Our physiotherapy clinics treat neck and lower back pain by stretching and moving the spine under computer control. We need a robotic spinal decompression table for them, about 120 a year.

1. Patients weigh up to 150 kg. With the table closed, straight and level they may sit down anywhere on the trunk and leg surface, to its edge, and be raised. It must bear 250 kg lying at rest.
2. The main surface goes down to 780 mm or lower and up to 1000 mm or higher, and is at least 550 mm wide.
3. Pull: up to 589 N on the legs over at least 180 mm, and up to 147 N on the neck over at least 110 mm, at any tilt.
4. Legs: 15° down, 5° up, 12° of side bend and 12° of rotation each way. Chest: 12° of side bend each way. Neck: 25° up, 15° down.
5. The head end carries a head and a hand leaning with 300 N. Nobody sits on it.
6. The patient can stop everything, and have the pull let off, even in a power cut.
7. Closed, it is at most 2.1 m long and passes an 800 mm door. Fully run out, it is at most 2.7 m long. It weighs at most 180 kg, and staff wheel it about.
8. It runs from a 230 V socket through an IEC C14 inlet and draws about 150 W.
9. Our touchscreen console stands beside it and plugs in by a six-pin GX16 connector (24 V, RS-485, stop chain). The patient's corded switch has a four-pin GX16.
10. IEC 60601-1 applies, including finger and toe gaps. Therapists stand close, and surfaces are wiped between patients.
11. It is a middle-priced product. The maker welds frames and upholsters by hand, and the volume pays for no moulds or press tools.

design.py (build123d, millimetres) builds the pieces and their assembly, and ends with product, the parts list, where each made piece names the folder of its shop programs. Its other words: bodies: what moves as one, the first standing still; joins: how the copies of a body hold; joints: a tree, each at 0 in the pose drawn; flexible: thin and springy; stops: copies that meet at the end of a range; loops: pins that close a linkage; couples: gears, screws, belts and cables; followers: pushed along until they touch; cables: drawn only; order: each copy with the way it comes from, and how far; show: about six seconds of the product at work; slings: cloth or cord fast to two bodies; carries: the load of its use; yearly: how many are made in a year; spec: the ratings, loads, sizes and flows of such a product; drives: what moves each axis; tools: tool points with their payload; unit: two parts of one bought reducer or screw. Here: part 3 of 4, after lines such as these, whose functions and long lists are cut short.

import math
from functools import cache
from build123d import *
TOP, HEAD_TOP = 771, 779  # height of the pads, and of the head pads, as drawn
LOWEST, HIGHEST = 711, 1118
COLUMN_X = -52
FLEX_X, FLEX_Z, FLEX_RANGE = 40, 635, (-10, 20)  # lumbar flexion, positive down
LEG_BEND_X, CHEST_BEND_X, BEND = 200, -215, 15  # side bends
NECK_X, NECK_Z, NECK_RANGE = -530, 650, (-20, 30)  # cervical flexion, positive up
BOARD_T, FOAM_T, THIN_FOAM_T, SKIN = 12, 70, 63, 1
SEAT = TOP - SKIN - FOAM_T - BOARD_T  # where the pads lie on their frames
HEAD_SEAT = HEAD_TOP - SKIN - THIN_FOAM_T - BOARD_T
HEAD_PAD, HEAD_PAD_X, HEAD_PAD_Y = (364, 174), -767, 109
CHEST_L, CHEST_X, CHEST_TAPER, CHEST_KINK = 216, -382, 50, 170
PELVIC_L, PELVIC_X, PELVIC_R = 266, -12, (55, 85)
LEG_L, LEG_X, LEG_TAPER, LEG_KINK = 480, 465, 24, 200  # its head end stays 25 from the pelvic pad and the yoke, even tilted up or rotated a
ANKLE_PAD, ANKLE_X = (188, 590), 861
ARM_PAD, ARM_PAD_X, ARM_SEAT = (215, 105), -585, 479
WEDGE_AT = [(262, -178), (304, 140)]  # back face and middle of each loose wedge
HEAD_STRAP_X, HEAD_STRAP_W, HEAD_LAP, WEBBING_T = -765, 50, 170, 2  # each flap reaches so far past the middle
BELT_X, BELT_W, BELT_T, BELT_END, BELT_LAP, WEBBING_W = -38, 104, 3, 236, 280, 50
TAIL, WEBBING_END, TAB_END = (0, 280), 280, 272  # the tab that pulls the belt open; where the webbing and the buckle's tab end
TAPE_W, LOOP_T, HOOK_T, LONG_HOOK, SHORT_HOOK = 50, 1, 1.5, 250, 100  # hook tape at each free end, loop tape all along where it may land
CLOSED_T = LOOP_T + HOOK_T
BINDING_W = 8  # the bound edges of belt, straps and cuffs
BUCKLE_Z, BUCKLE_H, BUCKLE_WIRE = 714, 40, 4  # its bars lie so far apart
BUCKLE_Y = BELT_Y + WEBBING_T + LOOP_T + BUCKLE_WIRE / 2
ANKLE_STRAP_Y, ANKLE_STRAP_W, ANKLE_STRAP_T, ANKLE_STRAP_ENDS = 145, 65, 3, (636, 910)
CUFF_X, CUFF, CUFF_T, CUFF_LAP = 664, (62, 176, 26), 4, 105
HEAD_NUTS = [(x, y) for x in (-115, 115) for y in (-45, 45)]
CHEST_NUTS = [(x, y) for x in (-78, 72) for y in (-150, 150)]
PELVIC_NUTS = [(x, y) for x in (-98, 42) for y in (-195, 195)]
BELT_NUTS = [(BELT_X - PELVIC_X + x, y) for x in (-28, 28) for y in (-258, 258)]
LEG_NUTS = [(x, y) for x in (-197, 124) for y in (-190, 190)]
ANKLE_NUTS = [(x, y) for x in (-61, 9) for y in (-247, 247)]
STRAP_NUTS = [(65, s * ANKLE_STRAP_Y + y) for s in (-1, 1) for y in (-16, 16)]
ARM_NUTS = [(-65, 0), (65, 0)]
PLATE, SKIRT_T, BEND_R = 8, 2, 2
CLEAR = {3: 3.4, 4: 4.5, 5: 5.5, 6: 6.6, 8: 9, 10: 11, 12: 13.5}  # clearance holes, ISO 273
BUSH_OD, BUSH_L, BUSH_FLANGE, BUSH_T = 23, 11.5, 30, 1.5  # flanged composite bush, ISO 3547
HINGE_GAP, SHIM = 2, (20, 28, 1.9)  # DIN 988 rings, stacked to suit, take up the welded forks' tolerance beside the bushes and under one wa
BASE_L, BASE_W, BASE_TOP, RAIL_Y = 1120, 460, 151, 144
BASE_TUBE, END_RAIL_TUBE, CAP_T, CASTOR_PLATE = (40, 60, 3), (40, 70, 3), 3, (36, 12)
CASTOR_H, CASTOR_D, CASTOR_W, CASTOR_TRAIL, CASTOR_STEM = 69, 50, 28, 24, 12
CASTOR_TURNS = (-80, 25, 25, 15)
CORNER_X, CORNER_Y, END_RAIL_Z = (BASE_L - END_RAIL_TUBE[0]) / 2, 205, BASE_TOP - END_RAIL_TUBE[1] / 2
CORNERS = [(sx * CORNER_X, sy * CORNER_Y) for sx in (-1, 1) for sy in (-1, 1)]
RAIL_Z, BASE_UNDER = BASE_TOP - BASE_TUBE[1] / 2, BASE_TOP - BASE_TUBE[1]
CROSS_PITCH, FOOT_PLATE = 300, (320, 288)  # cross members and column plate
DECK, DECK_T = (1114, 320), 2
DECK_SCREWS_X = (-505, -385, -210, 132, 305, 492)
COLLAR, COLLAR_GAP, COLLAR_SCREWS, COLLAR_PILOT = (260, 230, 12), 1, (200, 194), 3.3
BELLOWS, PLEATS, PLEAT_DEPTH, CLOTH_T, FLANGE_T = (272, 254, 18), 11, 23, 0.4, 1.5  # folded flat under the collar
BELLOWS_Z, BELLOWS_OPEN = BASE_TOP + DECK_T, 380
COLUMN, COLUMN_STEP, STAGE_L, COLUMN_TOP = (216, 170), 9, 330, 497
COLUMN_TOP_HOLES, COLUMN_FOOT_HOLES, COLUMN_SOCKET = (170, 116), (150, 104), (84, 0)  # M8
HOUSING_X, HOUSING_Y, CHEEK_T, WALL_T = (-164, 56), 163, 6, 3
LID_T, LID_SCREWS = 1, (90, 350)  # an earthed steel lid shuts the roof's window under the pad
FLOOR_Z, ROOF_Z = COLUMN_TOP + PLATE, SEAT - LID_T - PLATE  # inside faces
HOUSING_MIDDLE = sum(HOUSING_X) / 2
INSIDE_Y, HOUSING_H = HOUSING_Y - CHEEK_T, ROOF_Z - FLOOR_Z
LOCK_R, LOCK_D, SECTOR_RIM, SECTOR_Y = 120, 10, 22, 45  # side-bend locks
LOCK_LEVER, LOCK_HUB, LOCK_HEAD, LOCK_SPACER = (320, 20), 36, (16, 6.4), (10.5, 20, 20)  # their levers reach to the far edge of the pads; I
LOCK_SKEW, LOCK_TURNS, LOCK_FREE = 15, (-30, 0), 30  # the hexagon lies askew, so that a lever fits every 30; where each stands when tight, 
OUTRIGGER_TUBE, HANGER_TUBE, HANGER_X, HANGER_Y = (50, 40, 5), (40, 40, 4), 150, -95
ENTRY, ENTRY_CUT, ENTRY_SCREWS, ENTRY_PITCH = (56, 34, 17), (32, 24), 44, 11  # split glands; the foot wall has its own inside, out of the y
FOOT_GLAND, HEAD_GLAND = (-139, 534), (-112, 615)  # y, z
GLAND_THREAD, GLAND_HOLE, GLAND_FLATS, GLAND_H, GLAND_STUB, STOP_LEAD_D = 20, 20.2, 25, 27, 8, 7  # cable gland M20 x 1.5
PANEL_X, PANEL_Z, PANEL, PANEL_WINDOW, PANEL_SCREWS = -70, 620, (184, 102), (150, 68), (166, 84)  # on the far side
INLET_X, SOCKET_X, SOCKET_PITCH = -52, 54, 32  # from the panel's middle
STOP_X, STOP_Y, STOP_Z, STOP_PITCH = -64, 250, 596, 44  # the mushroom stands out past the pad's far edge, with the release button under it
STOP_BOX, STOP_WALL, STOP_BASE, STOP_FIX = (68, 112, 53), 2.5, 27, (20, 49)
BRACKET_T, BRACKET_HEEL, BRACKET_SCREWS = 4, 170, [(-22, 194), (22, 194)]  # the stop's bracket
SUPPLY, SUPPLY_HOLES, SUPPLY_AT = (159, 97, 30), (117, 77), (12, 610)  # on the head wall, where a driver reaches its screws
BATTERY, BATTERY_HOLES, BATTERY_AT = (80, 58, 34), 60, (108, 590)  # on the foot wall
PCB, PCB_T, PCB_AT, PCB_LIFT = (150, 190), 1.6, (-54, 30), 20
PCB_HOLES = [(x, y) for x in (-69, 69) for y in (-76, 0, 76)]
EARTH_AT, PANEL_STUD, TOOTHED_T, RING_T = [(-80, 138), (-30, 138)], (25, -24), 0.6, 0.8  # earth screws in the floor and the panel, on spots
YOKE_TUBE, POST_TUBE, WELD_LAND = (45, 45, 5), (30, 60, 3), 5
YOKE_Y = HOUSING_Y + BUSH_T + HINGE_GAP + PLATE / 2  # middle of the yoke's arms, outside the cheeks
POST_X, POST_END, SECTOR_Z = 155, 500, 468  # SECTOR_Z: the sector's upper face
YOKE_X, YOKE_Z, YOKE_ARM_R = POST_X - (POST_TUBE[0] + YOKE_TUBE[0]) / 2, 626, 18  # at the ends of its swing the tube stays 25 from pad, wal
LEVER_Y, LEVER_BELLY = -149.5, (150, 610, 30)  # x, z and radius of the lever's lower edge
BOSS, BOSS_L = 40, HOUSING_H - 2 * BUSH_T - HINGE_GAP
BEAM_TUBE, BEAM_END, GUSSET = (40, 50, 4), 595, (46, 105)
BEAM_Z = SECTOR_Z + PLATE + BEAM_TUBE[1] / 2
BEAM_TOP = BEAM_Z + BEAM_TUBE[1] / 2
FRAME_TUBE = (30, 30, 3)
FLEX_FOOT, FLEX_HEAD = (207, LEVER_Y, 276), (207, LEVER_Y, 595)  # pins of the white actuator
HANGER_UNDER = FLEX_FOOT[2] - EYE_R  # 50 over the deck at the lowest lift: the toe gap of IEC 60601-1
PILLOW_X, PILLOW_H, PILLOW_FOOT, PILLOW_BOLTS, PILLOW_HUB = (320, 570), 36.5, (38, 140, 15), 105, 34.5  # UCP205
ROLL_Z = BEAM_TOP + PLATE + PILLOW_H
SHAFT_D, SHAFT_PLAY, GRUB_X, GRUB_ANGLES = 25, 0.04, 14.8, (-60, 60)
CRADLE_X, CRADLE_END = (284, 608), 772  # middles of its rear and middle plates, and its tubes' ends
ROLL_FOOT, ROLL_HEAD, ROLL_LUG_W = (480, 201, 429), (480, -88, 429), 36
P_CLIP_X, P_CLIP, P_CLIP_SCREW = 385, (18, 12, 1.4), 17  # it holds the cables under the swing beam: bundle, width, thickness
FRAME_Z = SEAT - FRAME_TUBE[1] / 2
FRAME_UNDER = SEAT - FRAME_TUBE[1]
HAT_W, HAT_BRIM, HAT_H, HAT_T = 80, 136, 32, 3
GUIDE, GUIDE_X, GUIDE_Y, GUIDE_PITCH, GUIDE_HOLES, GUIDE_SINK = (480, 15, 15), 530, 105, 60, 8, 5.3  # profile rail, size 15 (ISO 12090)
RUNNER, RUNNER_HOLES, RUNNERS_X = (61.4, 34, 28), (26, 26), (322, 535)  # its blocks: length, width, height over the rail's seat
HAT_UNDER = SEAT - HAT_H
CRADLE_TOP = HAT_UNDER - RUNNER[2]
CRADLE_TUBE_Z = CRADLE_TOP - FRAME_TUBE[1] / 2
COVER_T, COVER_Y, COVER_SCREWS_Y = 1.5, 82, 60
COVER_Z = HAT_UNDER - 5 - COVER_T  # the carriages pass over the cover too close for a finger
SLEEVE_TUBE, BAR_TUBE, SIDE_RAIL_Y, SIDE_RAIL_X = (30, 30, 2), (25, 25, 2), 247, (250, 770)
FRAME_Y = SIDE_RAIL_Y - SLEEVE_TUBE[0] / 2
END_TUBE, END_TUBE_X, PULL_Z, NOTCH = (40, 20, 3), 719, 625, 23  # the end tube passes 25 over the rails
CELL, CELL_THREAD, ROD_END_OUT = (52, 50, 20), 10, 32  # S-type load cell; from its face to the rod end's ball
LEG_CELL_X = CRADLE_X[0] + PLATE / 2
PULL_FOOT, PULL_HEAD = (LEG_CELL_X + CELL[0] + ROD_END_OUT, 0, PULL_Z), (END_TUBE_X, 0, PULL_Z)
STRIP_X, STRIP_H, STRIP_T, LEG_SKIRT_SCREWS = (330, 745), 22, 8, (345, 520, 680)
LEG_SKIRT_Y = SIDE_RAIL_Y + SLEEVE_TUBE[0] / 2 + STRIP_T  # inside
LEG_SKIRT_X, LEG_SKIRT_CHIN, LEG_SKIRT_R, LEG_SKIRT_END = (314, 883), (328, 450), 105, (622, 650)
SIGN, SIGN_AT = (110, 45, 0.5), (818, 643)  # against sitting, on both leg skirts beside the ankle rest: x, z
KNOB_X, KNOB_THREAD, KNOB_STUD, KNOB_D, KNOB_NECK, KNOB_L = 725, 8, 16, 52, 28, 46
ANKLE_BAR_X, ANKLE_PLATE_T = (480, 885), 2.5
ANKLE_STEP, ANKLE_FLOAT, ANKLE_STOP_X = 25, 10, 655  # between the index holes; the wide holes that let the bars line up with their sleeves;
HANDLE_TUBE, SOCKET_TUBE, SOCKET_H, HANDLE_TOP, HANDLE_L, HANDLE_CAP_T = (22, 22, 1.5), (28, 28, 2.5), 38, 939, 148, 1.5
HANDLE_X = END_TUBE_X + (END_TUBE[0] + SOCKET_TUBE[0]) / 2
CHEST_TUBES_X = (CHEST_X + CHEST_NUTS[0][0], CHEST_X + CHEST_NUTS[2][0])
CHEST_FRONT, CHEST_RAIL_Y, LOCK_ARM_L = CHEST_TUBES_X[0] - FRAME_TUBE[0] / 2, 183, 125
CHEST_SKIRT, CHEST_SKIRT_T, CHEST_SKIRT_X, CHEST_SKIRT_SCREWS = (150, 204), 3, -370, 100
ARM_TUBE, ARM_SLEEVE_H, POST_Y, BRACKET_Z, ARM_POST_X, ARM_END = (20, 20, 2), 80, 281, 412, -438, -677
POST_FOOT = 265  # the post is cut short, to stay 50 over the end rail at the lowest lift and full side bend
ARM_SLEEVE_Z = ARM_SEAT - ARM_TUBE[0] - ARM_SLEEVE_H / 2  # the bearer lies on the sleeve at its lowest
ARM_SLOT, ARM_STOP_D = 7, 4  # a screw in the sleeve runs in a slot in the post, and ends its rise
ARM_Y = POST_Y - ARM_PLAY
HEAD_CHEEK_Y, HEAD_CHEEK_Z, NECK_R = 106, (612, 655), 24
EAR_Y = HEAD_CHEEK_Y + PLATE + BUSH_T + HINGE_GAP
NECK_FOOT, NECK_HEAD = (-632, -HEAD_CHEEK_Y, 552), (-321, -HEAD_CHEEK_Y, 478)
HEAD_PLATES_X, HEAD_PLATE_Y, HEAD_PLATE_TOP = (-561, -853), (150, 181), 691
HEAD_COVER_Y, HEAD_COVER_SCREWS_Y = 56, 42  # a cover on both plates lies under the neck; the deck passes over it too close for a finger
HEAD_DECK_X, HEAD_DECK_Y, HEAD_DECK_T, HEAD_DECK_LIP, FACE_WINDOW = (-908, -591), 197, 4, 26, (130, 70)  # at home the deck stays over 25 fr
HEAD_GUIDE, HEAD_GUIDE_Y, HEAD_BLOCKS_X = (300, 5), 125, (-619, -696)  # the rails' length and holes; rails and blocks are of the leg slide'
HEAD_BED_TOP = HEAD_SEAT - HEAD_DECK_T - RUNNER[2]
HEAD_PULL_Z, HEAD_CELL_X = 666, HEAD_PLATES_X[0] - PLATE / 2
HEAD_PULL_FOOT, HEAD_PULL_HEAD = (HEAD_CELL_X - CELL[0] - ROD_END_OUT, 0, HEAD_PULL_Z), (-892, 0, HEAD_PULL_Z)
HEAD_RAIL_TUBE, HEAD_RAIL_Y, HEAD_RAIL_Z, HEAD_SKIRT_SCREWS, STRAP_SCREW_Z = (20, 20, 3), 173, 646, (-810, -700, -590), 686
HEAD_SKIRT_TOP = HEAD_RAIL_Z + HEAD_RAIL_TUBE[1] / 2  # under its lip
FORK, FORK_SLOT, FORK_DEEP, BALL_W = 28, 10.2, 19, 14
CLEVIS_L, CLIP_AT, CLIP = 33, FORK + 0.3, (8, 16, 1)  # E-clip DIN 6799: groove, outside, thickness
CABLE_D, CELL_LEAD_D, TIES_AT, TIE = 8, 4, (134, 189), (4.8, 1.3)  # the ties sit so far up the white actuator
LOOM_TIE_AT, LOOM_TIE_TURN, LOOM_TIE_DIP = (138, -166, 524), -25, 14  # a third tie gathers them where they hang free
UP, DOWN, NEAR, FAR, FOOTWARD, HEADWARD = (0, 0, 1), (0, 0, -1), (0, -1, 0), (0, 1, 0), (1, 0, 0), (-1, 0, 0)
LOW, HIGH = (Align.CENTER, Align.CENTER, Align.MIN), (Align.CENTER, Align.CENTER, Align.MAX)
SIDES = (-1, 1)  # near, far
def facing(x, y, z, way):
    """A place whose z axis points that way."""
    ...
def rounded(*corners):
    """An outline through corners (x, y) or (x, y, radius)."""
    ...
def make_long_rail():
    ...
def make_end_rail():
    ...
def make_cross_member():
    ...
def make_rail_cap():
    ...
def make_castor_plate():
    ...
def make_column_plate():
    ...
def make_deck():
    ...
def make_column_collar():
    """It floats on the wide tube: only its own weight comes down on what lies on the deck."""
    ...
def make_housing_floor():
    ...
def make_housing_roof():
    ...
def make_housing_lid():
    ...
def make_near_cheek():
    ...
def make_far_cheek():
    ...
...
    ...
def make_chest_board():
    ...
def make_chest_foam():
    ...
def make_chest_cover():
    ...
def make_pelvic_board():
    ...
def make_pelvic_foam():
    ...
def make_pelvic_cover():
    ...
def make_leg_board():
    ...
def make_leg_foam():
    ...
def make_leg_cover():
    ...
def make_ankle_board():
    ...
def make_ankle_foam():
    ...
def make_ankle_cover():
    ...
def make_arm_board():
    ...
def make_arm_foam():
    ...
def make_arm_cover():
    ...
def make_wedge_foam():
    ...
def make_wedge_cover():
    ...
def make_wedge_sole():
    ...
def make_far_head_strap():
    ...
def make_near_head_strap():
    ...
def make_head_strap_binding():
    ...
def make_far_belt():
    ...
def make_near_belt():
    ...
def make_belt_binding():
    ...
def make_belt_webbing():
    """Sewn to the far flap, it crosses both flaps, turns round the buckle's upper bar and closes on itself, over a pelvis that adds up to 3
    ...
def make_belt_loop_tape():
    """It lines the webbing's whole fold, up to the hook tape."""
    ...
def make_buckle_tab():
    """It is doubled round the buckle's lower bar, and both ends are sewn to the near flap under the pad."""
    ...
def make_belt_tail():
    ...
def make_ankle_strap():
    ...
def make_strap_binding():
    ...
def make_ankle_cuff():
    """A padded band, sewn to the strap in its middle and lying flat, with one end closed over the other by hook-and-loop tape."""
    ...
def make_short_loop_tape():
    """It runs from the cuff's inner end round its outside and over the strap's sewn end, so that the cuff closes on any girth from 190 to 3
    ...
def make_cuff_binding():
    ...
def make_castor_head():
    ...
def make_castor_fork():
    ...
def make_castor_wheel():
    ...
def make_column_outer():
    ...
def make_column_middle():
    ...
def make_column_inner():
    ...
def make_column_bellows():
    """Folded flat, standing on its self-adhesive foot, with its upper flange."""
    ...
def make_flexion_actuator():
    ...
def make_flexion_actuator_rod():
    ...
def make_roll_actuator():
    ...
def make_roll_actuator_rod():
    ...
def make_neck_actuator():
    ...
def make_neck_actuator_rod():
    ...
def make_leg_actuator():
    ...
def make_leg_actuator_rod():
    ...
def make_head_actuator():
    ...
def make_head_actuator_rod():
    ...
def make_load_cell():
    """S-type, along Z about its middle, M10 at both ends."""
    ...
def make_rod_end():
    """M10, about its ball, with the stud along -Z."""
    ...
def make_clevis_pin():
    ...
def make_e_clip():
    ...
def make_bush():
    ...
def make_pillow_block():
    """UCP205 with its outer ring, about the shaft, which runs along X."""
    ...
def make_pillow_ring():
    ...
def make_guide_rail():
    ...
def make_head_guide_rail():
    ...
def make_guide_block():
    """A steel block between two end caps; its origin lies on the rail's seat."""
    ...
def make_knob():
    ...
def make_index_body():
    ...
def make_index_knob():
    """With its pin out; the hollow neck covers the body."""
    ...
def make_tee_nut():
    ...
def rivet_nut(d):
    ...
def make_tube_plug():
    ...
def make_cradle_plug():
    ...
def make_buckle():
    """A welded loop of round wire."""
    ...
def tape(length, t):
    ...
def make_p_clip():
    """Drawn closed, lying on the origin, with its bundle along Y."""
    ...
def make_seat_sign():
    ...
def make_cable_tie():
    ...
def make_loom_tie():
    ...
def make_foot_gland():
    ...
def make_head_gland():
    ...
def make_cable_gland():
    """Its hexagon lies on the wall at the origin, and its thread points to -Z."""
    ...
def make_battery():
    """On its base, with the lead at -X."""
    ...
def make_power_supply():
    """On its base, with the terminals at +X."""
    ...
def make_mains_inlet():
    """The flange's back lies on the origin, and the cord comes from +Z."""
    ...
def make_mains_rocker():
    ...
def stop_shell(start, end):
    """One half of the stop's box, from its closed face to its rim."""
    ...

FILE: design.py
def make_stop_box():
    with BuildPart() as base:
        add(stop_shell(0, STOP_BASE))
        with Locations(*[(s * STOP_FIX[0], s * STOP_FIX[1]) for s in SIDES]):
            Hole(CLEAR[4] / 2)
        with Locations(facing(0, -STOP_BOX[1] / 2, STOP_BASE / 2, NEAR)):
            Cylinder(GLAND_THREAD / 2 + 2, GLAND_STUB, align=HIGH)
            Hole(GLAND_THREAD / 2, GLAND_STUB + 1)  # M20 x 1.5
    return base.part


def make_stop_button():
    """The yellow lid with the collars and contacts of the mushroom and of the release button."""
    with BuildPart() as lid:
        add(stop_shell(STOP_BOX[2], STOP_BASE))
        with Locations((0, 0, STOP_BOX[2])):
            with GridLocations(0, STOP_PITCH, 1, 2):
                Cylinder(29.5 / 2, 11, align=LOW)
                Box(30, 30, 44, align=HIGH)
            with GridLocations(STOP_BOX[0] - 13, STOP_BOX[1] - 13, 2, 2):
                Hole(3, 1.5)  # the lid's sunk screws
    return lid.part


def make_stop_head():
    with BuildPart() as head:
        with BuildSketch(Plane.XZ):
            add(rounded((0, 11), (10, 11), (10, 20), (20, 22, 1), (20, 36, 8), (0, 39)))
        revolve(axis=Axis.Z)
    return head.part


def make_release_button():
    with BuildPart() as cap:
        with Locations((0, 0, 11)):
            Cylinder(22 / 2, 5, align=LOW)
        fillet(cap.edges().sort_by(Axis.Z)[-1], 1.5)
    return cap.part


def make_socket():
    """GX16, with its flange behind the panel."""
    with BuildPart() as socket:
        Cylinder(16 / 2, 11.5, align=LOW)
        Cylinder(19 / 2, 2.5, align=HIGH)
        Cylinder(16 / 2, 10, align=HIGH)
        with Locations((0, 0, 11.5)):
            Hole(13.2 / 2, 10)
    return socket.part


def make_standoff():
    with BuildPart() as standoff:
        with BuildSketch():
            RegularPolygon(5.5 / 2, 6, major_radius=False)
        extrude(amount=PCB_LIFT)
        Cylinder(3 / 2, 6, align=HIGH)
        with Locations((0, 0, PCB_LIFT)):
            Hole(3 / 2, 8)
    return standoff.part


def make_ring_terminal():
    with BuildPart() as terminal:
        with BuildSketch():
            Circle(4.75)
            Rectangle(10, 5, align=(Align.MAX, Align.CENTER))
            Circle(5.3 / 2, mode=Mode.SUBTRACT)
        extrude(amount=RING_T)
        with Locations(facing(-9, 0, 3, HEADWARD)):
            Cylinder(3, 12, align=LOW)
    return terminal.part


# ---------------------------------------------------------------- standard screws, nuts and washers: the bearing face lies on the origin
@cache
def screw(head, d, length):
    across, high, key = {"cap": (1.5 * d + 1, d, 0.8 * d), "button": ({4: 7.6, 5: 9.5, 6: 10.5, 8: 14}.get(d), 0.55 * d, 0.62 * d),
                         "pan": (1.9 * d, 0.8 * d, 0.7 * d), "sunk": (2.24 * d, 0, 0.6 * d), "grub": (d, 0, 0.5 * d)}[head]
    with BuildPart() as part:
        if high:
            Cylinder(across / 2, high, align=LOW)
            fillet(part.edges().sort_by(Axis.Z)[-1], high * (0.1 if head == "cap" else 0.7))
        elif across > d:
            Cone(d / 2, across / 2, (across - d) / 2, align=HIGH)
        Cylinder(d / 2, length, align=HIGH)
        with BuildSketch(Plane.XY.offset(high)):
            RegularPolygon(key / 2, 6, major_radius=False)
        extrude(amount=-0.4 * d, mode=Mode.SUBTRACT)
    return part.part


def make_lock_screw():
    with BuildPart() as bolt:
        with BuildSketch():
            RegularPolygon(LOCK_HEAD[0] / 2, 6, major_radius=False)
        extrude(amount=LOCK_HEAD[1])
        Cylinder(LOCK_D / 2, 45, align=HIGH)
    return bolt.part


@cache
def washer(bore, across, t):
    with BuildPart() as part:
        Cylinder(across / 2, t, align=LOW)
        Hole(bore / 2)
    return part.part


@cache
def nut(d, flats, t):
    with BuildPart() as part:
        with BuildSketch():
            RegularPolygon(flats / 2, 6, major_radius=False)
        extrude(amount=t)
        Hole(d / 2)
    return part.part


# ---------------------------------------------------------------- where things stand
def aimed(at, z, x):
    return Location(Plane(at, x_dir=x, z_dir=z))


def way(a, b):
    return tuple((Vector(b) - Vector(a)).normalized())


def along(rear, front, pin, by=0):
    """An actuator's place, so far from its rear pin toward its front pin; Y runs along the pins."""
    z = Vector(way(rear, front))
    return aimed(Vector(rear) + z * by, z, Vector(pin).cross(z))


def pair(x, y, z, axis):
    """Two places that look away from each other along X, Y or Z: that coordinate is (middle, half distance)."""
    return [facing(*[c[0] + s * c[1] if a else c for c, a in zip((x, y, z), axis)], tuple(s * a for a in axis)) for s in SIDES]


def lifted(places, by):
    return [place * Pos(0, 0, by) for place in places]


def grid(place, w, h):
    return [place * corner for corner in GridLocations(w, h, 2, 2).locations]


def above(pads, nuts):
    return [pad * Pos(x, y, BOARD_T) for pad in pads for x, y in nuts]


def below(pads, nuts, depth):
    return [pad * facing(x, y, -depth, DOWN) for pad in pads for x, y in nuts]


FLIP, TURN = Rot(180, 0, 0), Rot(0, 0, 180)
PENNY_T, WASHER_T, M4_WASHER, M6_WASHER, HEAVY_WASHER = 1.5, 2, (4.3, 9, 0.8), (6.4, 12, 1.6), (6.4, 17, 3)
FLEX_AXIS, NECK_AXIS, ROLL_AXIS = (FLEX_X, 0, FLEX_Z), (NECK_X, 0, NECK_Z), (PILLOW_X[0], 0, ROLL_Z)
CASTORS = [Pos(x, y, CASTOR_H) * Rot(0, 0, turn) for (x, y), turn in zip(CORNERS, CASTOR_TURNS)]
PANEL_FACE = aimed((PANEL_X, HOUSING_Y + SKIRT_T, PANEL_Z), FAR, HEADWARD)
INLET, STOP = PANEL_FACE * Pos(-INLET_X, 0), aimed((STOP_X, STOP_Y, STOP_Z), FAR, HEADWARD)
STOP_GLANDS = [PANEL_FACE, STOP * aimed((0, -STOP_BOX[1] / 2, STOP_BASE / 2), NEAR, FOOTWARD)]
GLANDS = [aimed((HOUSING_X[1] - WALL_T, *FOOT_GLAND), HEADWARD, UP), aimed((HOUSING_X[0], *HEAD_GLAND), HEADWARD, UP)]
GLAND_SEATS = [GLANDS[0] * Pos(0, 0, -WALL_T) * FLIP, GLANDS[1] * Pos(0, 0, ENTRY[2])]
EARTHS = [*[Pos(x, y, FLOOR_Z) for x, y in EARTH_AT], aimed((PANEL_X + PANEL_STUD[0], HOUSING_Y, PANEL_Z + PANEL_STUD[1]), NEAR, FOOTWARD)]
EARTH_RINGS = [*lifted(EARTHS[:2], TOOTHED_T), EARTHS[1] * Pos(0, 0, TOOTHED_T + RING_T) * TURN, EARTHS[2] * Pos(0, 0, TOOTHED_T)]  # inlet, supply, and both ends of the panel's strap
SOCKETS = [PANEL_FACE * Pos(-SOCKET_X, s * SOCKET_PITCH / 2) for s in SIDES]
SUPPLY_BASE, BATTERY_BASE = aimed((HOUSING_X[0] + WALL_T, *SUPPLY_AT), FOOTWARD, FAR), aimed((HOUSING_X[1] - WALL_T, *BATTERY_AT), HEADWARD, FAR)
STANDOFFS = [Pos(PCB_AT[0] + x, PCB_AT[1] + y, FLOOR_Z) for x, y in PCB_HOLES]
BENDS = [(LEG_BEND_X, SECTOR_Z, 1), (CHEST_BEND_X, FLOOR_Z, -1)]  # pin, upper face of the sector, way to the lock
BOSS_Z = [z + BUSH_T + BOSS_L / 2 for _, z, _ in BENDS]
LOCKS = [aimed((x + side * LOCK_R, 0, z - PLATE), DOWN, FAR) * Rot(0, 0, turn - LOCK_SKEW) for (x, z, side), turn in zip(BENDS, LOCK_TURNS)]
LOCK_HEADS = lifted(LOCKS, WASHER_T + LOCK_SPACER[2])
BUSHES = [*pair(FLEX_X, (0, HOUSING_Y), FLEX_Z, FAR), *pair(LEG_BEND_X, 0, (BOSS_Z[0], BOSS_L / 2), UP),
          *pair(CHEST_BEND_X, 0, (BOSS_Z[1], BOSS_L / 2), UP), *pair(NECK_X, (0, HEAD_CHEEK_Y + PLATE / 2), NECK_Z, FAR)]
PIN_OUT = HINGE_GAP / 2  # each pin stands out of its fork at the far or upper end

PIN_ENDS = [*pair(FLEX_X, (PIN_OUT, YOKE_Y + PLATE / 2 + PIN_OUT), FLEX_Z, FAR), *[end for x, z, _ in BENDS for end in pair(x, 0, (z + HOUSING_H / 2 + PIN_OUT, HOUSING_H / 2 + PLATE + PIN_OUT), UP)],
            *pair(NECK_X, (PIN_OUT, EAR_Y + PLATE / 2 + PIN_OUT), NECK_Z, FAR), facing(CRADLE_X[0] - PLATE / 2, 0, ROLL_Z, HEADWARD)]
SHIMS = [*lifted([BUSHES[i] for i in (0, 1, 3, 5, 6, 7)], BUSH_T + HINGE_GAP - SHIM[2]), *lifted(PIN_ENDS[1::2], -HINGE_GAP)]
P_CLIP_SEAT = aimed((P_CLIP_X, 0, BEAM_Z - BEAM_TUBE[1] / 2), DOWN, FOOTWARD)
PILLOWS = [Pos(x, 0, ROLL_Z) for x in PILLOW_X]
PILLOW_FEET = [pillow * Pos(0, s * PILLOW_BOLTS / 2, PILLOW_FOOT[2] - PILLOW_H) for pillow in PILLOWS for s in SIDES]
GUIDES = [Pos(GUIDE_X, s * GUIDE_Y, CRADLE_TOP) for s in SIDES]
RUNNERS = [Pos(x, s * GUIDE_Y, CRADLE_TOP) for x in RUNNERS_X for s in SIDES]
RUNNER_SEATS = [hole for block in lifted(RUNNERS, RUNNER[2] + HAT_T) for hole in grid(block, *RUNNER_HOLES)]
COVER, HEAD_SLIDE_COVER = Pos(sum(CRADLE_X) / 2, 0, COVER_Z), Pos(sum(HEAD_PLATES_X) / 2, 0, HEAD_PLATE_TOP)
COVER_SEATS = [*grid(COVER, CRADLE_X[1] - CRADLE_X[0], 2 * COVER_SCREWS_Y), *grid(HEAD_SLIDE_COVER, HEAD_PLATES_X[0] - HEAD_PLATES_X[1], 2 * HEAD_COVER_SCREWS_Y)]
HEAD_GUIDES = [Pos(sum(HEAD_PLATES_X) / 2, s * HEAD_GUIDE_Y, HEAD_BED_TOP) for s in SIDES]
HEAD_BLOCKS = [Pos(x, s * HEAD_GUIDE_Y, HEAD_BED_TOP) for x in HEAD_BLOCKS_X for s in SIDES]
FLEX, TWIST, PULL, NECK, HEAD_PULL = STRUTS = [(FLEX_FOOT, FLEX_HEAD, FAR), (ROLL_FOOT, ROLL_HEAD, FOOTWARD), (PULL_FOOT, PULL_HEAD, FAR),
                                              (NECK_FOOT, NECK_HEAD, FAR), (HEAD_PULL_FOOT, HEAD_PULL_HEAD, FAR)]
CLEVISES = [along(*strut, by) * aimed((0, -FORK / 2, 0), NEAR, FOOTWARD) for strut in STRUTS for by in (0, math.dist(*strut[:2]))]
INDEXES, KNOBS = pair(KNOB_X, (0, LEG_SKIRT_Y + SKIRT_T), FRAME_Z, FAR), pair(ARM_POST_X, (0, ARM_Y + ARM_TUBE[0] / 2 + KNOB_STUD), ARM_SLEEVE_Z, FAR)
LOOM_TIE = Pos(LOOM_TIE_AT) * Rot(0, 0, LOOM_TIE_TURN) * Rot(0, LOOM_TIE_DIP, 0) * aimed((0, 0, 0), FOOTWARD, UP)
ROLL_UNIT = along(*TWIST) * Rot(0, 0, -90)  # its motor points to the head
HANDLE = Pos(HANDLE_X - (SOCKET_TUBE[0] - 2 * SOCKET_TUBE[2] - HANDLE_TUBE[0]) / 2, 0, SEAT - SOCKET_H)  # its screw presses it against the socket's wall
HANDLE_NUT = Pos(HANDLE_X + (SOCKET_TUBE[0] + STRIP_T) / 2, 0, SEAT - SOCKET_H / 2) * Rot(0, 0, 90)
GRIP = HANDLE * Pos(0, 0, HANDLE_TOP - HANDLE_TUBE[1] / 2 - SEAT + SOCKET_H)
HEAD_PADS = [Pos(HEAD_PAD_X, s * HEAD_PAD_Y, HEAD_SEAT) for s in SIDES]
ARM_PADS = [Pos(ARM_PAD_X, s * ARM_Y, ARM_SEAT) for s in SIDES]
CHEST, PELVIS, LEGS, ANKLES = ([Pos(x, 0, SEAT)] for x in (CHEST_X, PELVIC_X, LEG_X, ANKLE_X))
DECK_SEATS = [Pos(x, s * RAIL_Y, BASE_TOP) for x in DECK_SCREWS_X for s in SIDES]
CHEST_SKIRT_SEATS = [hole for s in SIDES for hole in pair(CHEST_SKIRT_X + s * CHEST_SKIRT_SCREWS / 2, (0, CHEST_RAIL_Y + FRAME_TUBE[0] / 2), FRAME_Z, FAR)]
HEAD_SKIRT_SEATS = [Pos(x, s * HEAD_RAIL_Y, HEAD_SKIRT_TOP) for x in HEAD_SKIRT_SCREWS for s in SIDES]
WEDGES = [Pos(x, y, TOP) for x, y in WEDGE_AT]
STRAP_SEATS = [*below(PELVIS, BELT_NUTS, BELT_T), *below(ANKLES, STRAP_NUTS, ANKLE_STRAP_T)]
BAR_SEATS = below(ANKLES, ANKLE_NUTS, ANKLE_PLATE_T + BAR_TUBE[1])
CUFFS = [Pos(CUFF_X, s * ANKLE_STRAP_Y, TOP + LOOP_T + ANKLE_STRAP_T) for s in SIDES]
LONG_HOOKS = [Pos(HEAD_STRAP_X, HEAD_LAP - LONG_HOOK / 2, HEAD_TOP + WEBBING_T + LOOP_T), Pos(BELT_X, WEBBING_END - LONG_HOOK / 2, TOP + 2 * BELT_T + WEBBING_T + LOOP_T)]
SHORT_HOOKS = [cuff * Pos(0, (SHORT_HOOK - CUFF[1] + CUFF_T) / 2, CUFF[2] - CUFF_T - HOOK_T) for cuff in CUFFS]
TUBE_SEATS = [*below(CHEST, CHEST_NUTS, FRAME_TUBE[2]), *below(ARM_PADS, ARM_NUTS, ARM_TUBE[2])]
HEAD_STRAP_SEATS = pair(HEAD_STRAP_X, (0, HEAD_DECK_Y + WEBBING_T), STRAP_SCREW_Z, FAR)


def rod_of(strut):
    return along(*strut, math.dist(*strut[:2]))


def each(places, piece):
    return [place * piece for place in places]


if __name__ == "__main__":
    assembly = Compound(children=[
        *each([Pos(0, s * RAIL_Y, RAIL_Z) for s in SIDES], make_long_rail()),  # Long rail
        *each([Pos(s * CORNER_X, 0, END_RAIL_Z) for s in SIDES], make_end_rail()),  # End rail
        *each([Pos(COLUMN_X + s * CROSS_PITCH / 2, 0, RAIL_Z) for s in SIDES], make_cross_member()),  # Cross member
        *each(grid(Pos(0, 0, END_RAIL_Z), 2 * CORNER_X, BASE_W - CAP_T), make_rail_cap()),  # Rail cap
        *each([Pos(x, y, CASTOR_H) for x, y in CORNERS], make_castor_plate()),  # Castor plate
        Pos(COLUMN_X, 0, BASE_UNDER) * make_column_plate(),  # Column plate-1
        *each(CASTORS, make_castor_head()),  # Castor head
        *each(CASTORS, make_castor_fork()),  # Castor fork
        *each(CASTORS, make_castor_wheel()),  # Castor wheel
        Pos(0, 0, BASE_TOP) * make_deck(),  # Deck-1
        *each(DECK_SEATS, rivet_nut(6)),  # Rivet nut M6
        *each(lifted(DECK_SEATS, DECK_T), washer(*M6_WASHER)),  # Deck washer
        *each(lifted(DECK_SEATS, DECK_T + M6_WASHER[2]), screw("button", 6, 20)),  # Deck screw
        Pos(COLUMN_X, 0, BELLOWS_Z) * make_column_bellows(),  # Column bellows-1
        Pos(COLUMN_X, 0, BELLOWS_Z + BELLOWS[2]) * make_column_collar(),  # Column collar-1
        *each(grid(Pos(COLUMN_X, 0, BELLOWS_Z + BELLOWS[2] - FLANGE_T) * FLIP, *COLLAR_SCREWS), screw("pan", 4.2, 9.5)),  # Collar screw
        Pos(COLUMN_X, 0, BASE_UNDER) * make_column_inner(),  # Column inner-1
        Pos(COLUMN_X, 0, BASE_UNDER + 5 + (TOP - LOWEST) / 2) * make_column_middle(),  # Column middle-1
        Pos(COLUMN_X, 0, COLUMN_TOP - STAGE_L) * make_column_outer(),  # Column outer-1
        *each([*grid(Pos(COLUMN_X, 0, BASE_UNDER - PLATE) * FLIP, *COLUMN_FOOT_HOLES), *grid(Pos(COLUMN_X, 0, FLOOR_Z), *COLUMN_TOP_HOLES)], screw("cap", 8, 20)),  # Column screw

        Pos(COLUMN_X, 0, COLUMN_TOP) * make_housing_floor(),  # Housing floor-1
        Pos(COLUMN_X, 0, ROOF_Z) * make_housing_roof(),  # Housing roof-1
        Pos(FLEX_X, CHEEK_T / 2 - HOUSING_Y, FLEX_Z) * make_near_cheek(),  # Near cheek-1
        Pos(FLEX_X, HOUSING_Y - CHEEK_T / 2, FLEX_Z) * make_far_cheek(),  # Far cheek-1
        Pos(HOUSING_X[0], 0, FLOOR_Z) * make_head_wall(),  # Head wall-1
        Pos(HOUSING_X[1], 0, FLOOR_Z) * make_foot_wall(),  # Foot wall-1
        Pos(HOUSING_X[0] + WALL_T, HANGER_Y, FLOOR_Z + OUTRIGGER_TUBE[1] / 2) * make_outrigger(),  # Outrigger-1
        Pos(HANGER_X, HANGER_Y, FLOOR_Z) * make_hanger(),  # Hanger-1
        Pos(HANGER_X, LEVER_Y + PLATE / 2, HANGER_UNDER + HANGER_TUBE[1] / 2) * make_hanger_foot(),  # Hanger foot-1
        Pos(HANGER_X, *FLEX_FOOT[1:]) * make_hanger_lug(),  # Hanger lug-1
        GLANDS[0] * make_foot_gland(),  # Foot gland-1
        GLANDS[1] * make_head_gland(),  # Head gland-1
        *each([seat * Pos(s * ENTRY_SCREWS / 2, 0) for seat in GLAND_SEATS for s in SIDES], screw("button", 4, 20)),  # Gland screw
        *each(EARTHS, washer(5.3, 10, TOOTHED_T)),  # Toothed washer
        *each(EARTH_RINGS, make_ring_terminal()),  # Earth terminal
        *each([*lifted(EARTH_RINGS[::2], RING_T), EARTHS[2] * Pos(0, 0, -SKIRT_T) * FLIP], screw("pan", 5, 10)),  # Earth screw
        EARTH_RINGS[3] * Pos(0, 0, RING_T) * nut(5, 8, 4.7),  # Earth nut-1
        *each(STANDOFFS, make_standoff()),  # Standoff
        Pos(*PCB_AT, FLOOR_Z + PCB_LIFT) * make_control_board(),  # Control board-1
        SUPPLY_BASE * make_power_supply(),  # Power supply-1
        BATTERY_BASE * make_battery(),  # Battery-1
        Pos(COLUMN_X, 0, SEAT - LID_T) * make_housing_lid(),  # Housing lid-1
        *each([*lifted(STANDOFFS, PCB_LIFT + PCB_T), *grid(SUPPLY_BASE * Pos(0, 0, -WALL_T) * FLIP, *SUPPLY_HOLES), *[BATTERY_BASE * Pos(s * BATTERY_HOLES / 2, 0, -WALL_T) * FLIP for s in SIDES], *grid(Pos(HOUSING_MIDDLE, 0, SEAT), *LID_SCREWS)], screw("cap", 3, 6)),  # Screw M3
        Pos(PANEL_X, HOUSING_Y, PANEL_Z) * make_socket_panel(),  # Socket panel-1
        *each(grid(PANEL_FACE, *PANEL_SCREWS), screw("button", 5, 8)),  # Panel screw
        INLET * make_mains_inlet(),  # Mains inlet-1
        INLET * make_mains_rocker(),  # Mains rocker-1
        Pos(STOP_X, 0, ROOF_Z) * make_stop_bracket(),  # Stop bracket-1
        *each([facing(STOP_X + x, y, ROOF_Z - BRACKET_T, DOWN) for x, y in BRACKET_SCREWS], screw("button", 5, 10)),  # Bracket screw
        STOP * make_stop_box(),  # Stop box-1
        *each([STOP * Pos(s * STOP_FIX[0], s * STOP_FIX[1], STOP_WALL) for s in SIDES], screw("cap", 4, 8)),  # Stop screw
        STOP * make_stop_button(),  # Stop button-1
        STOP * Pos(0, STOP_PITCH / 2, STOP_BOX[2]) * make_stop_head(),  # Stop head-1
        STOP * Pos(0, -STOP_PITCH / 2, STOP_BOX[2]) * make_release_button(),  # Release button-1
        *each(STOP_GLANDS, make_cable_gland()),  # Cable gland
        PANEL_FACE * Pos(0, 0, -SKIRT_T) * FLIP * nut(GLAND_THREAD, 26, 6),  # Gland nut-1
        SOCKETS[0] * Pos(0, 0, -SKIRT_T) * make_socket(),  # Console socket-1
        SOCKETS[1] * Pos(0, 0, -SKIRT_T) * make_socket(),  # Patient switch socket-1
        *each(SOCKETS, nut(16, 19, 3)),  # Socket nut

        Pos(YOKE_X, 0, YOKE_Z) * make_yoke_tube(),  # Yoke tube-1
        *each([Pos(FLEX_X, s * YOKE_Y, FLEX_Z) for s in SIDES], make_yoke_plate()),  # Yoke plate
        Pos(YOKE_X, LEVER_Y, YOKE_Z) * make_yoke_lever(),  # Yoke lever-1
        Pos(POST_X, 0, POST_END) * make_yoke_post(),  # Yoke post-1
        *each([Pos(YOKE_X, s * (POST_TUBE[1] + PLATE) / 2, YOKE_Z) for s in SIDES], make_yoke_web()),  # Yoke web
        Pos(LEG_BEND_X, 0, SECTOR_Z) * make_yoke_sector(),  # Yoke sector-1
        Pos(LEG_BEND_X, 0, SECTOR_Z + HOUSING_H) * make_yoke_lug(),  # Yoke lug-1
        facing(FLEX_X, PIN_OUT, FLEX_Z, FAR) * make_flexion_pin(),  # Flexion pin-1
        *each(BUSHES, make_bush()),  # Bush
        *each(SHIMS, washer(*SHIM)),  # Shim pack
        *each(PIN_ENDS, washer(8.4, 30, PENNY_T)),  # Pin washer
        *each(lifted(PIN_ENDS, PENNY_T), washer(8.1, 14.8, WASHER_T)),  # Spring washer
        *each(lifted(PIN_ENDS, PENNY_T + WASHER_T), screw("button", 8, 16)),  # Pin screw
        along(*FLEX) * make_flexion_actuator(),  # Flexion actuator-1
        rod_of(FLEX) * make_flexion_actuator_rod(),  # Flexion actuator rod-1
        *each([along(*FLEX, z) for z in TIES_AT], make_cable_tie()),  # Cable tie
        LOOM_TIE * make_loom_tie(),  # Loom tie-1
        *each(CLEVISES, make_clevis_pin()),  # Clevis pin
        *each(lifted(CLEVISES, -CLIP_AT - CLIP[2]), make_e_clip()),  # E-clip

        *each([Pos(x, 0, z) for (x, _, _), z in zip(BENDS, BOSS_Z)], make_bend_boss()),  # Bend boss
        *each([Pos(x, 0, z + HOUSING_H / 2 + PIN_OUT) for x, z, _ in BENDS], make_bend_pin()),  # Bend pin
        *each([Pos(x + side * LOCK_R, 0, z) for x, z, side in BENDS], make_lock_pad()),  # Lock pad
        *each([*LOCKS, *PILLOW_FEET], washer(10.5, 20, WASHER_T)),  # Washer M10
        *each(lifted(LOCKS, WASHER_T), washer(*LOCK_SPACER)),  # Lock spacer
        *each([head * Rot(0, 0, 30) for head in LOCK_HEADS], make_lock_screw()),  # Lock screw
        *each(LOCK_HEADS, make_lock_lever()),  # Lock lever
        *each([head * facing(-LOCK_HUB / 2, 0, PLATE / 2, HEADWARD) for head in LOCK_HEADS], screw("grub", 4, 10)),  # Lever grub screw
        Pos(LEG_BEND_X + BOSS / 2, 0, BEAM_Z) * make_swing_beam(),  # Swing beam-1
        Pos(LEG_BEND_X + BOSS / 2, 0, BEAM_TOP) * make_gusset(),  # Gusset-1
        *each([Pos(x, 0, BEAM_TOP) for x in PILLOW_X], make_bearing_seat()),  # Bearing seat
        P_CLIP_SEAT * make_p_clip(),  # P-clip-1
        P_CLIP_SEAT * Pos(P_CLIP_SCREW, 0, 2 * P_CLIP[2]) * screw("pan", 5, 10),  # Clip screw-1
        Pos(ROLL_FOOT[0], BEAM_TUBE[0] / 2, BEAM_Z) * make_roll_arm(),  # Roll arm-1
        Pos(ROLL_FOOT[0], ROLL_FOOT[1], BEAM_Z - BEAM_TUBE[1] / 2) * make_roll_lug(),  # Roll lug-1
        *each(PILLOWS, make_pillow_block()),  # Pillow block
        *each(PILLOWS, make_pillow_ring()),  # Pillow ring
        *each([pillow * Pos(GRUB_X, 0) * Rot(angle, 0, 0) * Pos(0, 0, SHAFT_D / 2 + 5) for pillow in PILLOWS for angle in GRUB_ANGLES], screw("grub", 6, 5)),  # Grub screw
        *each(lifted(PILLOW_FEET, WASHER_T), screw("cap", 10, 40)),  # Pillow bolt
        *each([foot * Pos(0, 0, -PILLOW_FOOT[2] - PLATE) * FLIP for foot in PILLOW_FEET], nut(10, 16, 11.4)),  # Pillow nut
        ROLL_UNIT * make_roll_actuator(),  # Roll actuator-1
        rod_of(TWIST) * make_roll_actuator_rod(),  # Roll actuator rod-1

        facing(CRADLE_X[0] + PLATE / 2, 0, ROLL_Z, FOOTWARD) * make_roll_shaft(),  # Roll shaft-1
        Pos(CRADLE_X[0], 0, ROLL_Z) * make_cradle_rear_plate(),  # Cradle rear plate-1
        Pos(CRADLE_X[1], 0, ROLL_Z) * make_cradle_middle_plate(),  # Cradle middle plate-1
        *each([Pos(LEG_CELL_X, s * GUIDE_Y, CRADLE_TUBE_Z) for s in SIDES], make_cradle_tube()),  # Cradle tube
        *each([aimed((CRADLE_END, s * GUIDE_Y, CRADLE_TUBE_Z), FOOTWARD, FAR) for s in SIDES], make_cradle_plug()),  # Cradle plug
        Pos(ROLL_HEAD[0], 0, ROLL_Z) * make_roll_lever(),  # Roll lever-1
        *each(GUIDES, make_guide_rail()),  # Guide rail
        *each([rail * hole for rails, holes in ((GUIDES, GUIDE_HOLES), (HEAD_GUIDES, HEAD_GUIDE[1])) for rail in lifted(rails, GUIDE[2] - GUIDE_SINK) for hole in GridLocations(GUIDE_PITCH, 0, holes, 1).locations], screw("cap", 4, 16)),  # Rail screw
        COVER * make_slide_cover(),  # Slide cover-1
        *each(lifted(COVER_SEATS, COVER_T), screw("button", 4, 8)),  # Cover screw
        along(*PULL, -ROD_END_OUT - CELL[0] / 2) * make_load_cell(),  # Leg load cell-1
        *each([along(*strut, -ROD_END_OUT - CELL[0] - PLATE) * FLIP for strut in (PULL, HEAD_PULL)], screw("cap", 10, 20)),  # Cell screw
        *each([along(*strut) for strut in (PULL, HEAD_PULL)], make_rod_end()),  # Rod end
        *each([along(*strut, -ROD_END_OUT) for strut in (PULL, HEAD_PULL)], nut(10, 16, 5)),  # Jam nut
        along(*PULL) * make_leg_actuator(),  # Leg actuator-1
        rod_of(PULL) * make_leg_actuator_rod(),  # Leg actuator rod-1

        *each(RUNNERS, make_guide_block()),  # Guide block
        *each(RUNNER_SEATS, washer(*M4_WASHER)),  # Washer M4
        *each(lifted(RUNNER_SEATS, M4_WASHER[2]), screw("cap", 4, 8)),  # Block screw
        *each([Pos(RUNNERS_X[0], 0, HAT_UNDER), Pos(RUNNERS_X[1], 0, HAT_UNDER) * TURN], make_carriage()),  # Carriage
        *each([Pos(SIDE_RAIL_X[0], -SIDE_RAIL_Y, FRAME_Z), Pos(SIDE_RAIL_X[0], SIDE_RAIL_Y, FRAME_Z) * FLIP], make_side_rail()),  # Side rail
        *each([Pos(STRIP_X[0], s * (LEG_SKIRT_Y - STRIP_T / 2), FRAME_Z) for s in SIDES], make_skirt_strip()),  # Skirt strip
        Pos(END_TUBE_X, 0, SEAT - END_TUBE[1] / 2) * make_end_tube(),  # End tube-1
        Pos(END_TUBE_X, 0, SEAT - END_TUBE[1]) * make_pull_lug(),  # Pull lug-1
        Pos(HANDLE_X, 0, SEAT - SOCKET_H / 2) * make_handle_socket(),  # Handle socket-1
        HANDLE * make_handle_post(),  # Handle post-1
        GRIP * make_handle_bar(),  # Handle bar-1
        *each([GRIP * Pos(0, s * (HANDLE_L - HANDLE_CAP_T) / 2) for s in SIDES], make_handle_cap()),  # Handle cap
        HANDLE * facing(HANDLE_TUBE[2] - HANDLE_TUBE[0] / 2 + 35, 0, SOCKET_H / 2, FOOTWARD) * screw("button", KNOB_THREAD, 35),  # Handle screw-1
        *each([Pos(LEG_SKIRT_X[1], s * (LEG_SKIRT_Y + SKIRT_T / 2), SEAT) for s in SIDES], make_leg_skirt()),  # Leg skirt
        Pos(LEG_SKIRT_X[1] - SKIRT_T / 2, 0, LEG_SKIRT_END[0]) * make_leg_skirt_end(),  # Leg skirt end-1
        *each([hole for x in LEG_SKIRT_SCREWS for hole in pair(x, (0, LEG_SKIRT_Y + SKIRT_T), FRAME_Z, FAR)], screw("button", 5, 8)),  # Leg skirt screw
        *each([aimed((SIGN_AT[0], s * (LEG_SKIRT_Y + SKIRT_T), SIGN_AT[1]), (0, s, 0), (-s, 0, 0)) for s in SIDES], make_seat_sign()),  # Seat sign
        *each([Pos(ANKLE_BAR_X[0], -SIDE_RAIL_Y, FRAME_Z), Pos(ANKLE_BAR_X[0], SIDE_RAIL_Y, FRAME_Z) * FLIP], make_ankle_bar()),  # Ankle bar
        Pos(ANKLE_X, 0, SEAT) * make_ankle_plate(),  # Ankle plate-1
        *each(BAR_SEATS, washer(*HEAVY_WASHER)),  # Bar washer
        *each(lifted(BAR_SEATS, HEAVY_WASHER[2]), screw("button", 6, 45)),  # Bar screw
        *each([facing(ANKLE_STOP_X, s * (FRAME_Y - STRIP_T), FRAME_Z, (0, -s, 0)) for s in SIDES], screw("cap", KNOB_THREAD, 16)),  # End stop screw
        *each(INDEXES, make_index_body()),  # Index body
        *each(INDEXES, make_index_knob()),  # Index knob
        *each(KNOBS, make_knob()),  # Knob

        Pos(CHEST_BEND_X - BOSS / 2, 0, FLOOR_Z + PLATE + BEAM_TUBE[1] / 2) * TURN * make_lock_arm(),  # Lock arm-1
        Pos(CHEST_BEND_X - BOSS / 2, 0, FRAME_UNDER - BEAM_TUBE[1] / 2) * make_chest_beam(),  # Chest beam-1

        *each([Pos(x, 0, FRAME_Z) for x in CHEST_TUBES_X], make_chest_tube()),  # Chest tube
        *each([Pos(CHEST_SKIRT_X, -CHEST_RAIL_Y, FRAME_Z), Pos(CHEST_SKIRT_X, CHEST_RAIL_Y, FRAME_Z) * FLIP], make_chest_rail()),  # Chest rail
        *each([Pos(NECK_X, s * EAR_Y, NECK_Z) for s in SIDES], make_neck_ear()),  # Neck ear
        Pos(CHEST_TUBES_X[1], NECK_HEAD[1], FRAME_UNDER) * make_neck_lug(),  # Neck lug-1
        *each([Pos(CHEST_SKIRT_X, s * (CHEST_RAIL_Y + (FRAME_TUBE[0] + CHEST_SKIRT_T) / 2), FRAME_Z) for s in SIDES], make_chest_skirt()),  # Chest skirt
        *each([*CHEST_SKIRT_SEATS, *HEAD_SKIRT_SEATS], rivet_nut(5)),  # Rivet nut M5
        *each(lifted(CHEST_SKIRT_SEATS, CHEST_SKIRT_T), screw("button", 5, 16)),  # Chest skirt screw
        *each([aimed((ARM_POST_X, s * CHEST_RAIL_Y, BRACKET_Z), UP, (0, s, 0)) for s in SIDES], make_arm_riser()),  # Arm riser
        *each([aimed((ARM_POST_X, s * CHEST_RAIL_Y, BRACKET_Z), (0, s, 0), UP) for s in SIDES], make_arm_bracket()),  # Arm bracket
        *each([Pos(ARM_POST_X, -POST_Y, ARM_SLEEVE_Z), Pos(ARM_POST_X, POST_Y, ARM_SLEEVE_Z) * FLIP], make_arm_sleeve()),  # Arm sleeve
        *each([facing(ARM_POST_X - BAR_TUBE[0] / 2, s * POST_Y, ARM_SLEEVE_Z, HEADWARD) for s in SIDES], screw("cap", ARM_STOP_D, 8)),  # Arm stop screw
        *each([*[Pos(ARM_POST_X, s * (POST_Y + (BAR_TUBE[0] + STRIP_T) / 2), ARM_SLEEVE_Z) for s in SIDES], HANDLE_NUT, *[Pos(ANKLE_STOP_X, s * (FRAME_Y - STRIP_T / 2), FRAME_Z) * Rot(0, 90, 0) for s in SIDES]], make_knob_nut()),  # Knob nut
        *each([aimed((ARM_POST_X, s * ARM_Y, ARM_SEAT - ARM_TUBE[0] / 2), DOWN, HEADWARD) for s in SIDES], make_arm_post()),  # Arm post
        *each([aimed((ARM_POST_X, s * ARM_Y, ARM_SEAT - ARM_TUBE[0] / 2), HEADWARD, DOWN) for s in SIDES], make_arm_bearer()),  # Arm bearer
        *each([end for s in SIDES for end in (aimed((ARM_POST_X, s * ARM_Y, POST_FOOT), DOWN, FAR), aimed((ARM_END, s * ARM_Y, ARM_SEAT - ARM_TUBE[0] / 2), HEADWARD, FAR))], make_tube_plug()),  # Tube plug

        facing(NECK_X, PIN_OUT, NECK_Z, FAR) * make_neck_pin(),  # Neck pin-1
        Pos(NECK_X, -HEAD_CHEEK_Y, NECK_Z) * make_head_lever(),  # Head lever-1
        Pos(NECK_X, HEAD_CHEEK_Y, NECK_Z) * make_head_cheek(),  # Head cheek-1
        Pos(HEAD_PLATES_X[0], 0, NECK_Z) * make_head_rear_plate(),  # Head rear plate-1
        Pos(HEAD_PLATES_X[1], 0, NECK_Z) * make_head_front_plate(),  # Head front plate-1
        *each([Pos(HEAD_CELL_X, s * HEAD_RAIL_Y, HEAD_RAIL_Z) for s in SIDES], make_head_rail()),  # Head rail
        along(*NECK) * make_neck_actuator(),  # Neck actuator-1
        rod_of(NECK) * make_neck_actuator_rod(),  # Neck actuator rod-1
        Pos(NECK_X, -HEAD_RAIL_Y, HEAD_SKIRT_TOP) * make_near_head_skirt(),  # Near head skirt-1
        Pos(NECK_X, HEAD_RAIL_Y, HEAD_SKIRT_TOP) * make_far_head_skirt(),  # Far head skirt-1
        *each(lifted(HEAD_SKIRT_SEATS, SKIRT_T), screw("button", 5, 16)),  # Head skirt screw
        *each([Pos(HEAD_CELL_X, s * HEAD_GUIDE_Y, HEAD_BED_TOP - FRAME_TUBE[1] / 2) for s in SIDES], make_head_bed_tube()),  # Head bed tube
        *each(HEAD_GUIDES, make_head_guide_rail()),  # Head guide rail
        along(*HEAD_PULL, -ROD_END_OUT - CELL[0] / 2) * make_load_cell(),  # Head load cell-1
        along(*HEAD_PULL) * make_head_actuator(),  # Head actuator-1
        rod_of(HEAD_PULL) * make_head_actuator_rod(),  # Head actuator rod-1
        HEAD_SLIDE_COVER * make_head_slide_cover(),  # Head slide cover-1
        *each(HEAD_BLOCKS, make_guide_block()),  # Head guide block
        *each([hole for block in lifted(HEAD_BLOCKS, RUNNER[2] + HEAD_DECK_T) for hole in grid(block, *RUNNER_HOLES)], screw("sunk", 4, 8)),  # Head block screw
        Pos(HEAD_PAD_X, 0, HEAD_SEAT) * make_head_deck(),  # Head deck-1
        Pos(HEAD_PULL_HEAD[0], 0, HEAD_SEAT - HEAD_DECK_T) * make_deck_lug(),  # Deck lug-1

        *each(HEAD_PADS, make_head_board()),  # Head board
        *each(HEAD_PADS, make_head_foam()),  # Head foam
        *each(HEAD_PADS, make_head_cover()),  # Head cover
        CHEST[0] * make_chest_board(),  # Chest board-1
        CHEST[0] * make_chest_foam(),  # Chest foam-1
        CHEST[0] * make_chest_cover(),  # Chest cover-1
        PELVIS[0] * make_pelvic_board(),  # Pelvic board-1
        PELVIS[0] * make_pelvic_foam(),  # Pelvic foam-1
        PELVIS[0] * make_pelvic_cover(),  # Pelvic cover-1
        LEGS[0] * make_leg_board(),  # Leg board-1
        LEGS[0] * make_leg_foam(),  # Leg foam-1
        LEGS[0] * make_leg_cover(),  # Leg cover-1
        ANKLES[0] * make_ankle_board(),  # Ankle board-1
        ANKLES[0] * make_ankle_foam(),  # Ankle foam-1
        ANKLES[0] * make_ankle_cover(),  # Ankle cover-1
        *each(ARM_PADS, make_arm_board()),  # Arm board
        *each(ARM_PADS, make_arm_foam()),  # Arm foam
        *each(ARM_PADS, make_arm_cover()),  # Arm cover
        *each([*above(HEAD_PADS, HEAD_NUTS), *above(CHEST, CHEST_NUTS), *above(PELVIS, PELVIC_NUTS + BELT_NUTS), *above(LEGS, LEG_NUTS), *above(ANKLES, ANKLE_NUTS + STRAP_NUTS), *above(ARM_PADS, ARM_NUTS)], make_tee_nut()),  # Tee nut
        *each([*below(HEAD_PADS, HEAD_NUTS, HEAD_DECK_T), *below(LEGS, LEG_NUTS, HAT_T), *lifted(STRAP_SEATS, PENNY_T), *TUBE_SEATS], screw("button", 6, 16)),  # Pad screw
        *each(below(PELVIS, PELVIC_NUTS, LID_T + PLATE), screw("button", 6, 20)),  # Pelvic pad screw
        *each(WEDGES, make_wedge_foam()),  # Wedge foam
        *each(WEDGES, make_wedge_cover()),  # Wedge cover
        *each(WEDGES, make_wedge_sole()),  # Wedge sole
        Pos(HEAD_STRAP_X, 0, HEAD_TOP) * make_far_head_strap(),  # Far head strap-1
        Pos(HEAD_STRAP_X, 0, HEAD_TOP) * make_near_head_strap(),  # Near head strap-1
        *each([Pos(HEAD_STRAP_X + s * (HEAD_STRAP_W - BINDING_W) / 2, 0, HEAD_TOP) for s in SIDES], make_head_strap_binding()),  # Head strap binding
        *each(HEAD_STRAP_SEATS, washer(4.3, 12, 1)),  # Head strap washer
        *each(lifted(HEAD_STRAP_SEATS, 1), screw("button", 4, 8)),  # Head strap screw
        Pos(BELT_X, 0, TOP) * make_far_belt(),  # Far belt-1
        Pos(BELT_X, 0, TOP) * make_near_belt(),  # Near belt-1
        Pos(BELT_X, 0, TOP) * make_belt_webbing(),  # Belt webbing-1
        *each([Pos(BELT_X + s * (BELT_W - BINDING_W) / 2, 0, TOP) for s in SIDES], make_belt_binding()),  # Belt binding
        Pos(BELT_X, TAIL[0], TOP + 2 * (BELT_T + WEBBING_T) + CLOSED_T) * make_belt_tail(),  # Belt tail-1
        Pos(BELT_X, -BUCKLE_Y, BUCKLE_Z) * make_buckle(),  # Buckle-1
        Pos(BELT_X, 0, TOP) * make_buckle_tab(),  # Buckle tab-1
        *each([Pos(ANKLE_X, s * ANKLE_STRAP_Y, TOP) for s in SIDES], make_ankle_strap()),  # Ankle strap
        *each([Pos(ANKLE_X, s * ANKLE_STRAP_Y + edge * (ANKLE_STRAP_W - BINDING_W) / 2, TOP) for s in SIDES for edge in SIDES], make_strap_binding()),  # Strap binding
        *each(CUFFS, make_ankle_cuff()),  # Ankle cuff
        *each(lifted(CUFFS, CUFF[2]), make_cuff_binding()),  # Cuff binding
        Pos(HEAD_STRAP_X, 0, HEAD_TOP + WEBBING_T) * tape(2 * HEAD_LAP, LOOP_T),  # Long loop tape-1
        Pos(BELT_X, 0, TOP) * make_belt_loop_tape(),  # Belt loop tape-1
        *each(LONG_HOOKS, tape(LONG_HOOK, HOOK_T)),  # Long hook tape
        *each(CUFFS, make_short_loop_tape()),  # Short loop tape
        *each(SHORT_HOOKS, tape(SHORT_HOOK, HOOK_T)),  # Short hook tape
        *each(STRAP_SEATS, washer(6.4, 20, PENNY_T)),  # Strap washer
    ])


# ---------------------------------------------------------------- the product
def c(*names):
    """Copies: "Pin" is Pin-1, "Pin 2" is Pin-2, and "Pin 2:4" is Pin-2 to Pin-4."""
    copies = []
    for name in names:
        stem, _, last = name.rpartition(" ")
        if not last[0].isdigit():
            stem, last = name, "1"
        first, _, end = last.partition(":")
        copies += [f"{stem}-{n}" for n in range(int(first), int(end or first) + 1)]
    return copies


def made(material, finish, names):
    return {name: {"folder": name.lower().replace(" ", "_"), "material": material, "finish": finish} for name in names.split(", ")}


def bought(name, material, finish, grams, *threads):
    return {"bought": name, "material": material, "finish": finish, "grams": grams, **({"threads": list(threads)} if threads else {})}


def thread(d, start, end, male=False, pitch=None):
    return {"male": male, "d": d, "pitch": pitch or {3: 0.5, 4: 0.7, 5: 0.8, 6: 1, 8: 1.25, 10: 1.5, 12: 1.75}[d], "from": list(start), "to": list(end)}


def tapped(d, holes, z0, z1):
    return [thread(d, (p.position.X, p.position.Y, z0), (p.position.X, p.position.Y, z1)) for p in GridLocations(*holes, 2, 2).locations]


def joined(how, *chains):
    """The first copy of each chain is joined to all the others."""
    return [[c(first)[0], other, how] for first, *rest in chains for other in c(*rest)]


def put(names, come_from=None, travel=600, **more):
    return {"put": c(*names.split(", ")) if names[0] != "@" else [names], **({"from": list(come_from), "travel": travel} if come_from else {}), **more}


def outward(name, first, *ways, travel=200):
    return [put(f"{name} {first + i}", w, travel) for i, w in enumerate(ways)]


def pinned(n):
    place = CLEVISES[n - 1]
    return [put(f"Clevis pin {n}", place.z_axis.direction, CLEVIS_L + 3), put(f"E-clip {n}", -place.x_axis.direction, 20)]


def capped(n, *ways):
    return [*outward("Pin washer", n, *ways, travel=25), *outward("Spring washer", n, *ways, travel=25), *outward("Pin screw", n, *ways, travel=25)]


def locked(n):
    return [*[put(f"{name} {n}", DOWN, 50) for name in ("Washer M10", "Lock spacer", "Lock screw")], put(f"Lock lever {n}", DOWN, 20), put(f"Lever grub screw {n}", -LOCKS[n - 1].x_axis.direction, 20)]


def upholstered(pad, n, nuts):
    return {"group": f"{pad.lower()} pad {n}", "steps": [put(f"{pad} board {n}"), put(f"Tee nut {nuts}", UP), put(f"{pad} foam {n}", UP), put(f"{pad} cover {n}", UP)]}


def hinge(name, on, moves, at, axis, span=None, **more):
    return {"name": name, "type": "hinge", "on": on, "moves": moves, "at": list(at), "axis": list(axis), **({"range": list(span)} if span else {}), **more}


def slide(name, on, moves, at, axis, span, **more):
    return {**hinge(name, on, moves, at, axis, span, **more), "type": "slide"}


def clamp_screw(name, on, place, pitch, turns, **more):
    return {**hinge(name, on, name, place.position, place.z_axis.direction, (0, 360 * turns), **more), "type": "screw", "pitch": pitch}


def strut_joints(name, on, strut, closed, stroke):
    rear, front, pin = strut
    length = math.dist(rear, front)
    return [hinge(f"{name} swing", on, name, rear, pin, (-25, 25)), slide(f"{name} stroke", name, f"{name} rod", rear, way(rear, front), (closed - length, closed + stroke - length))]
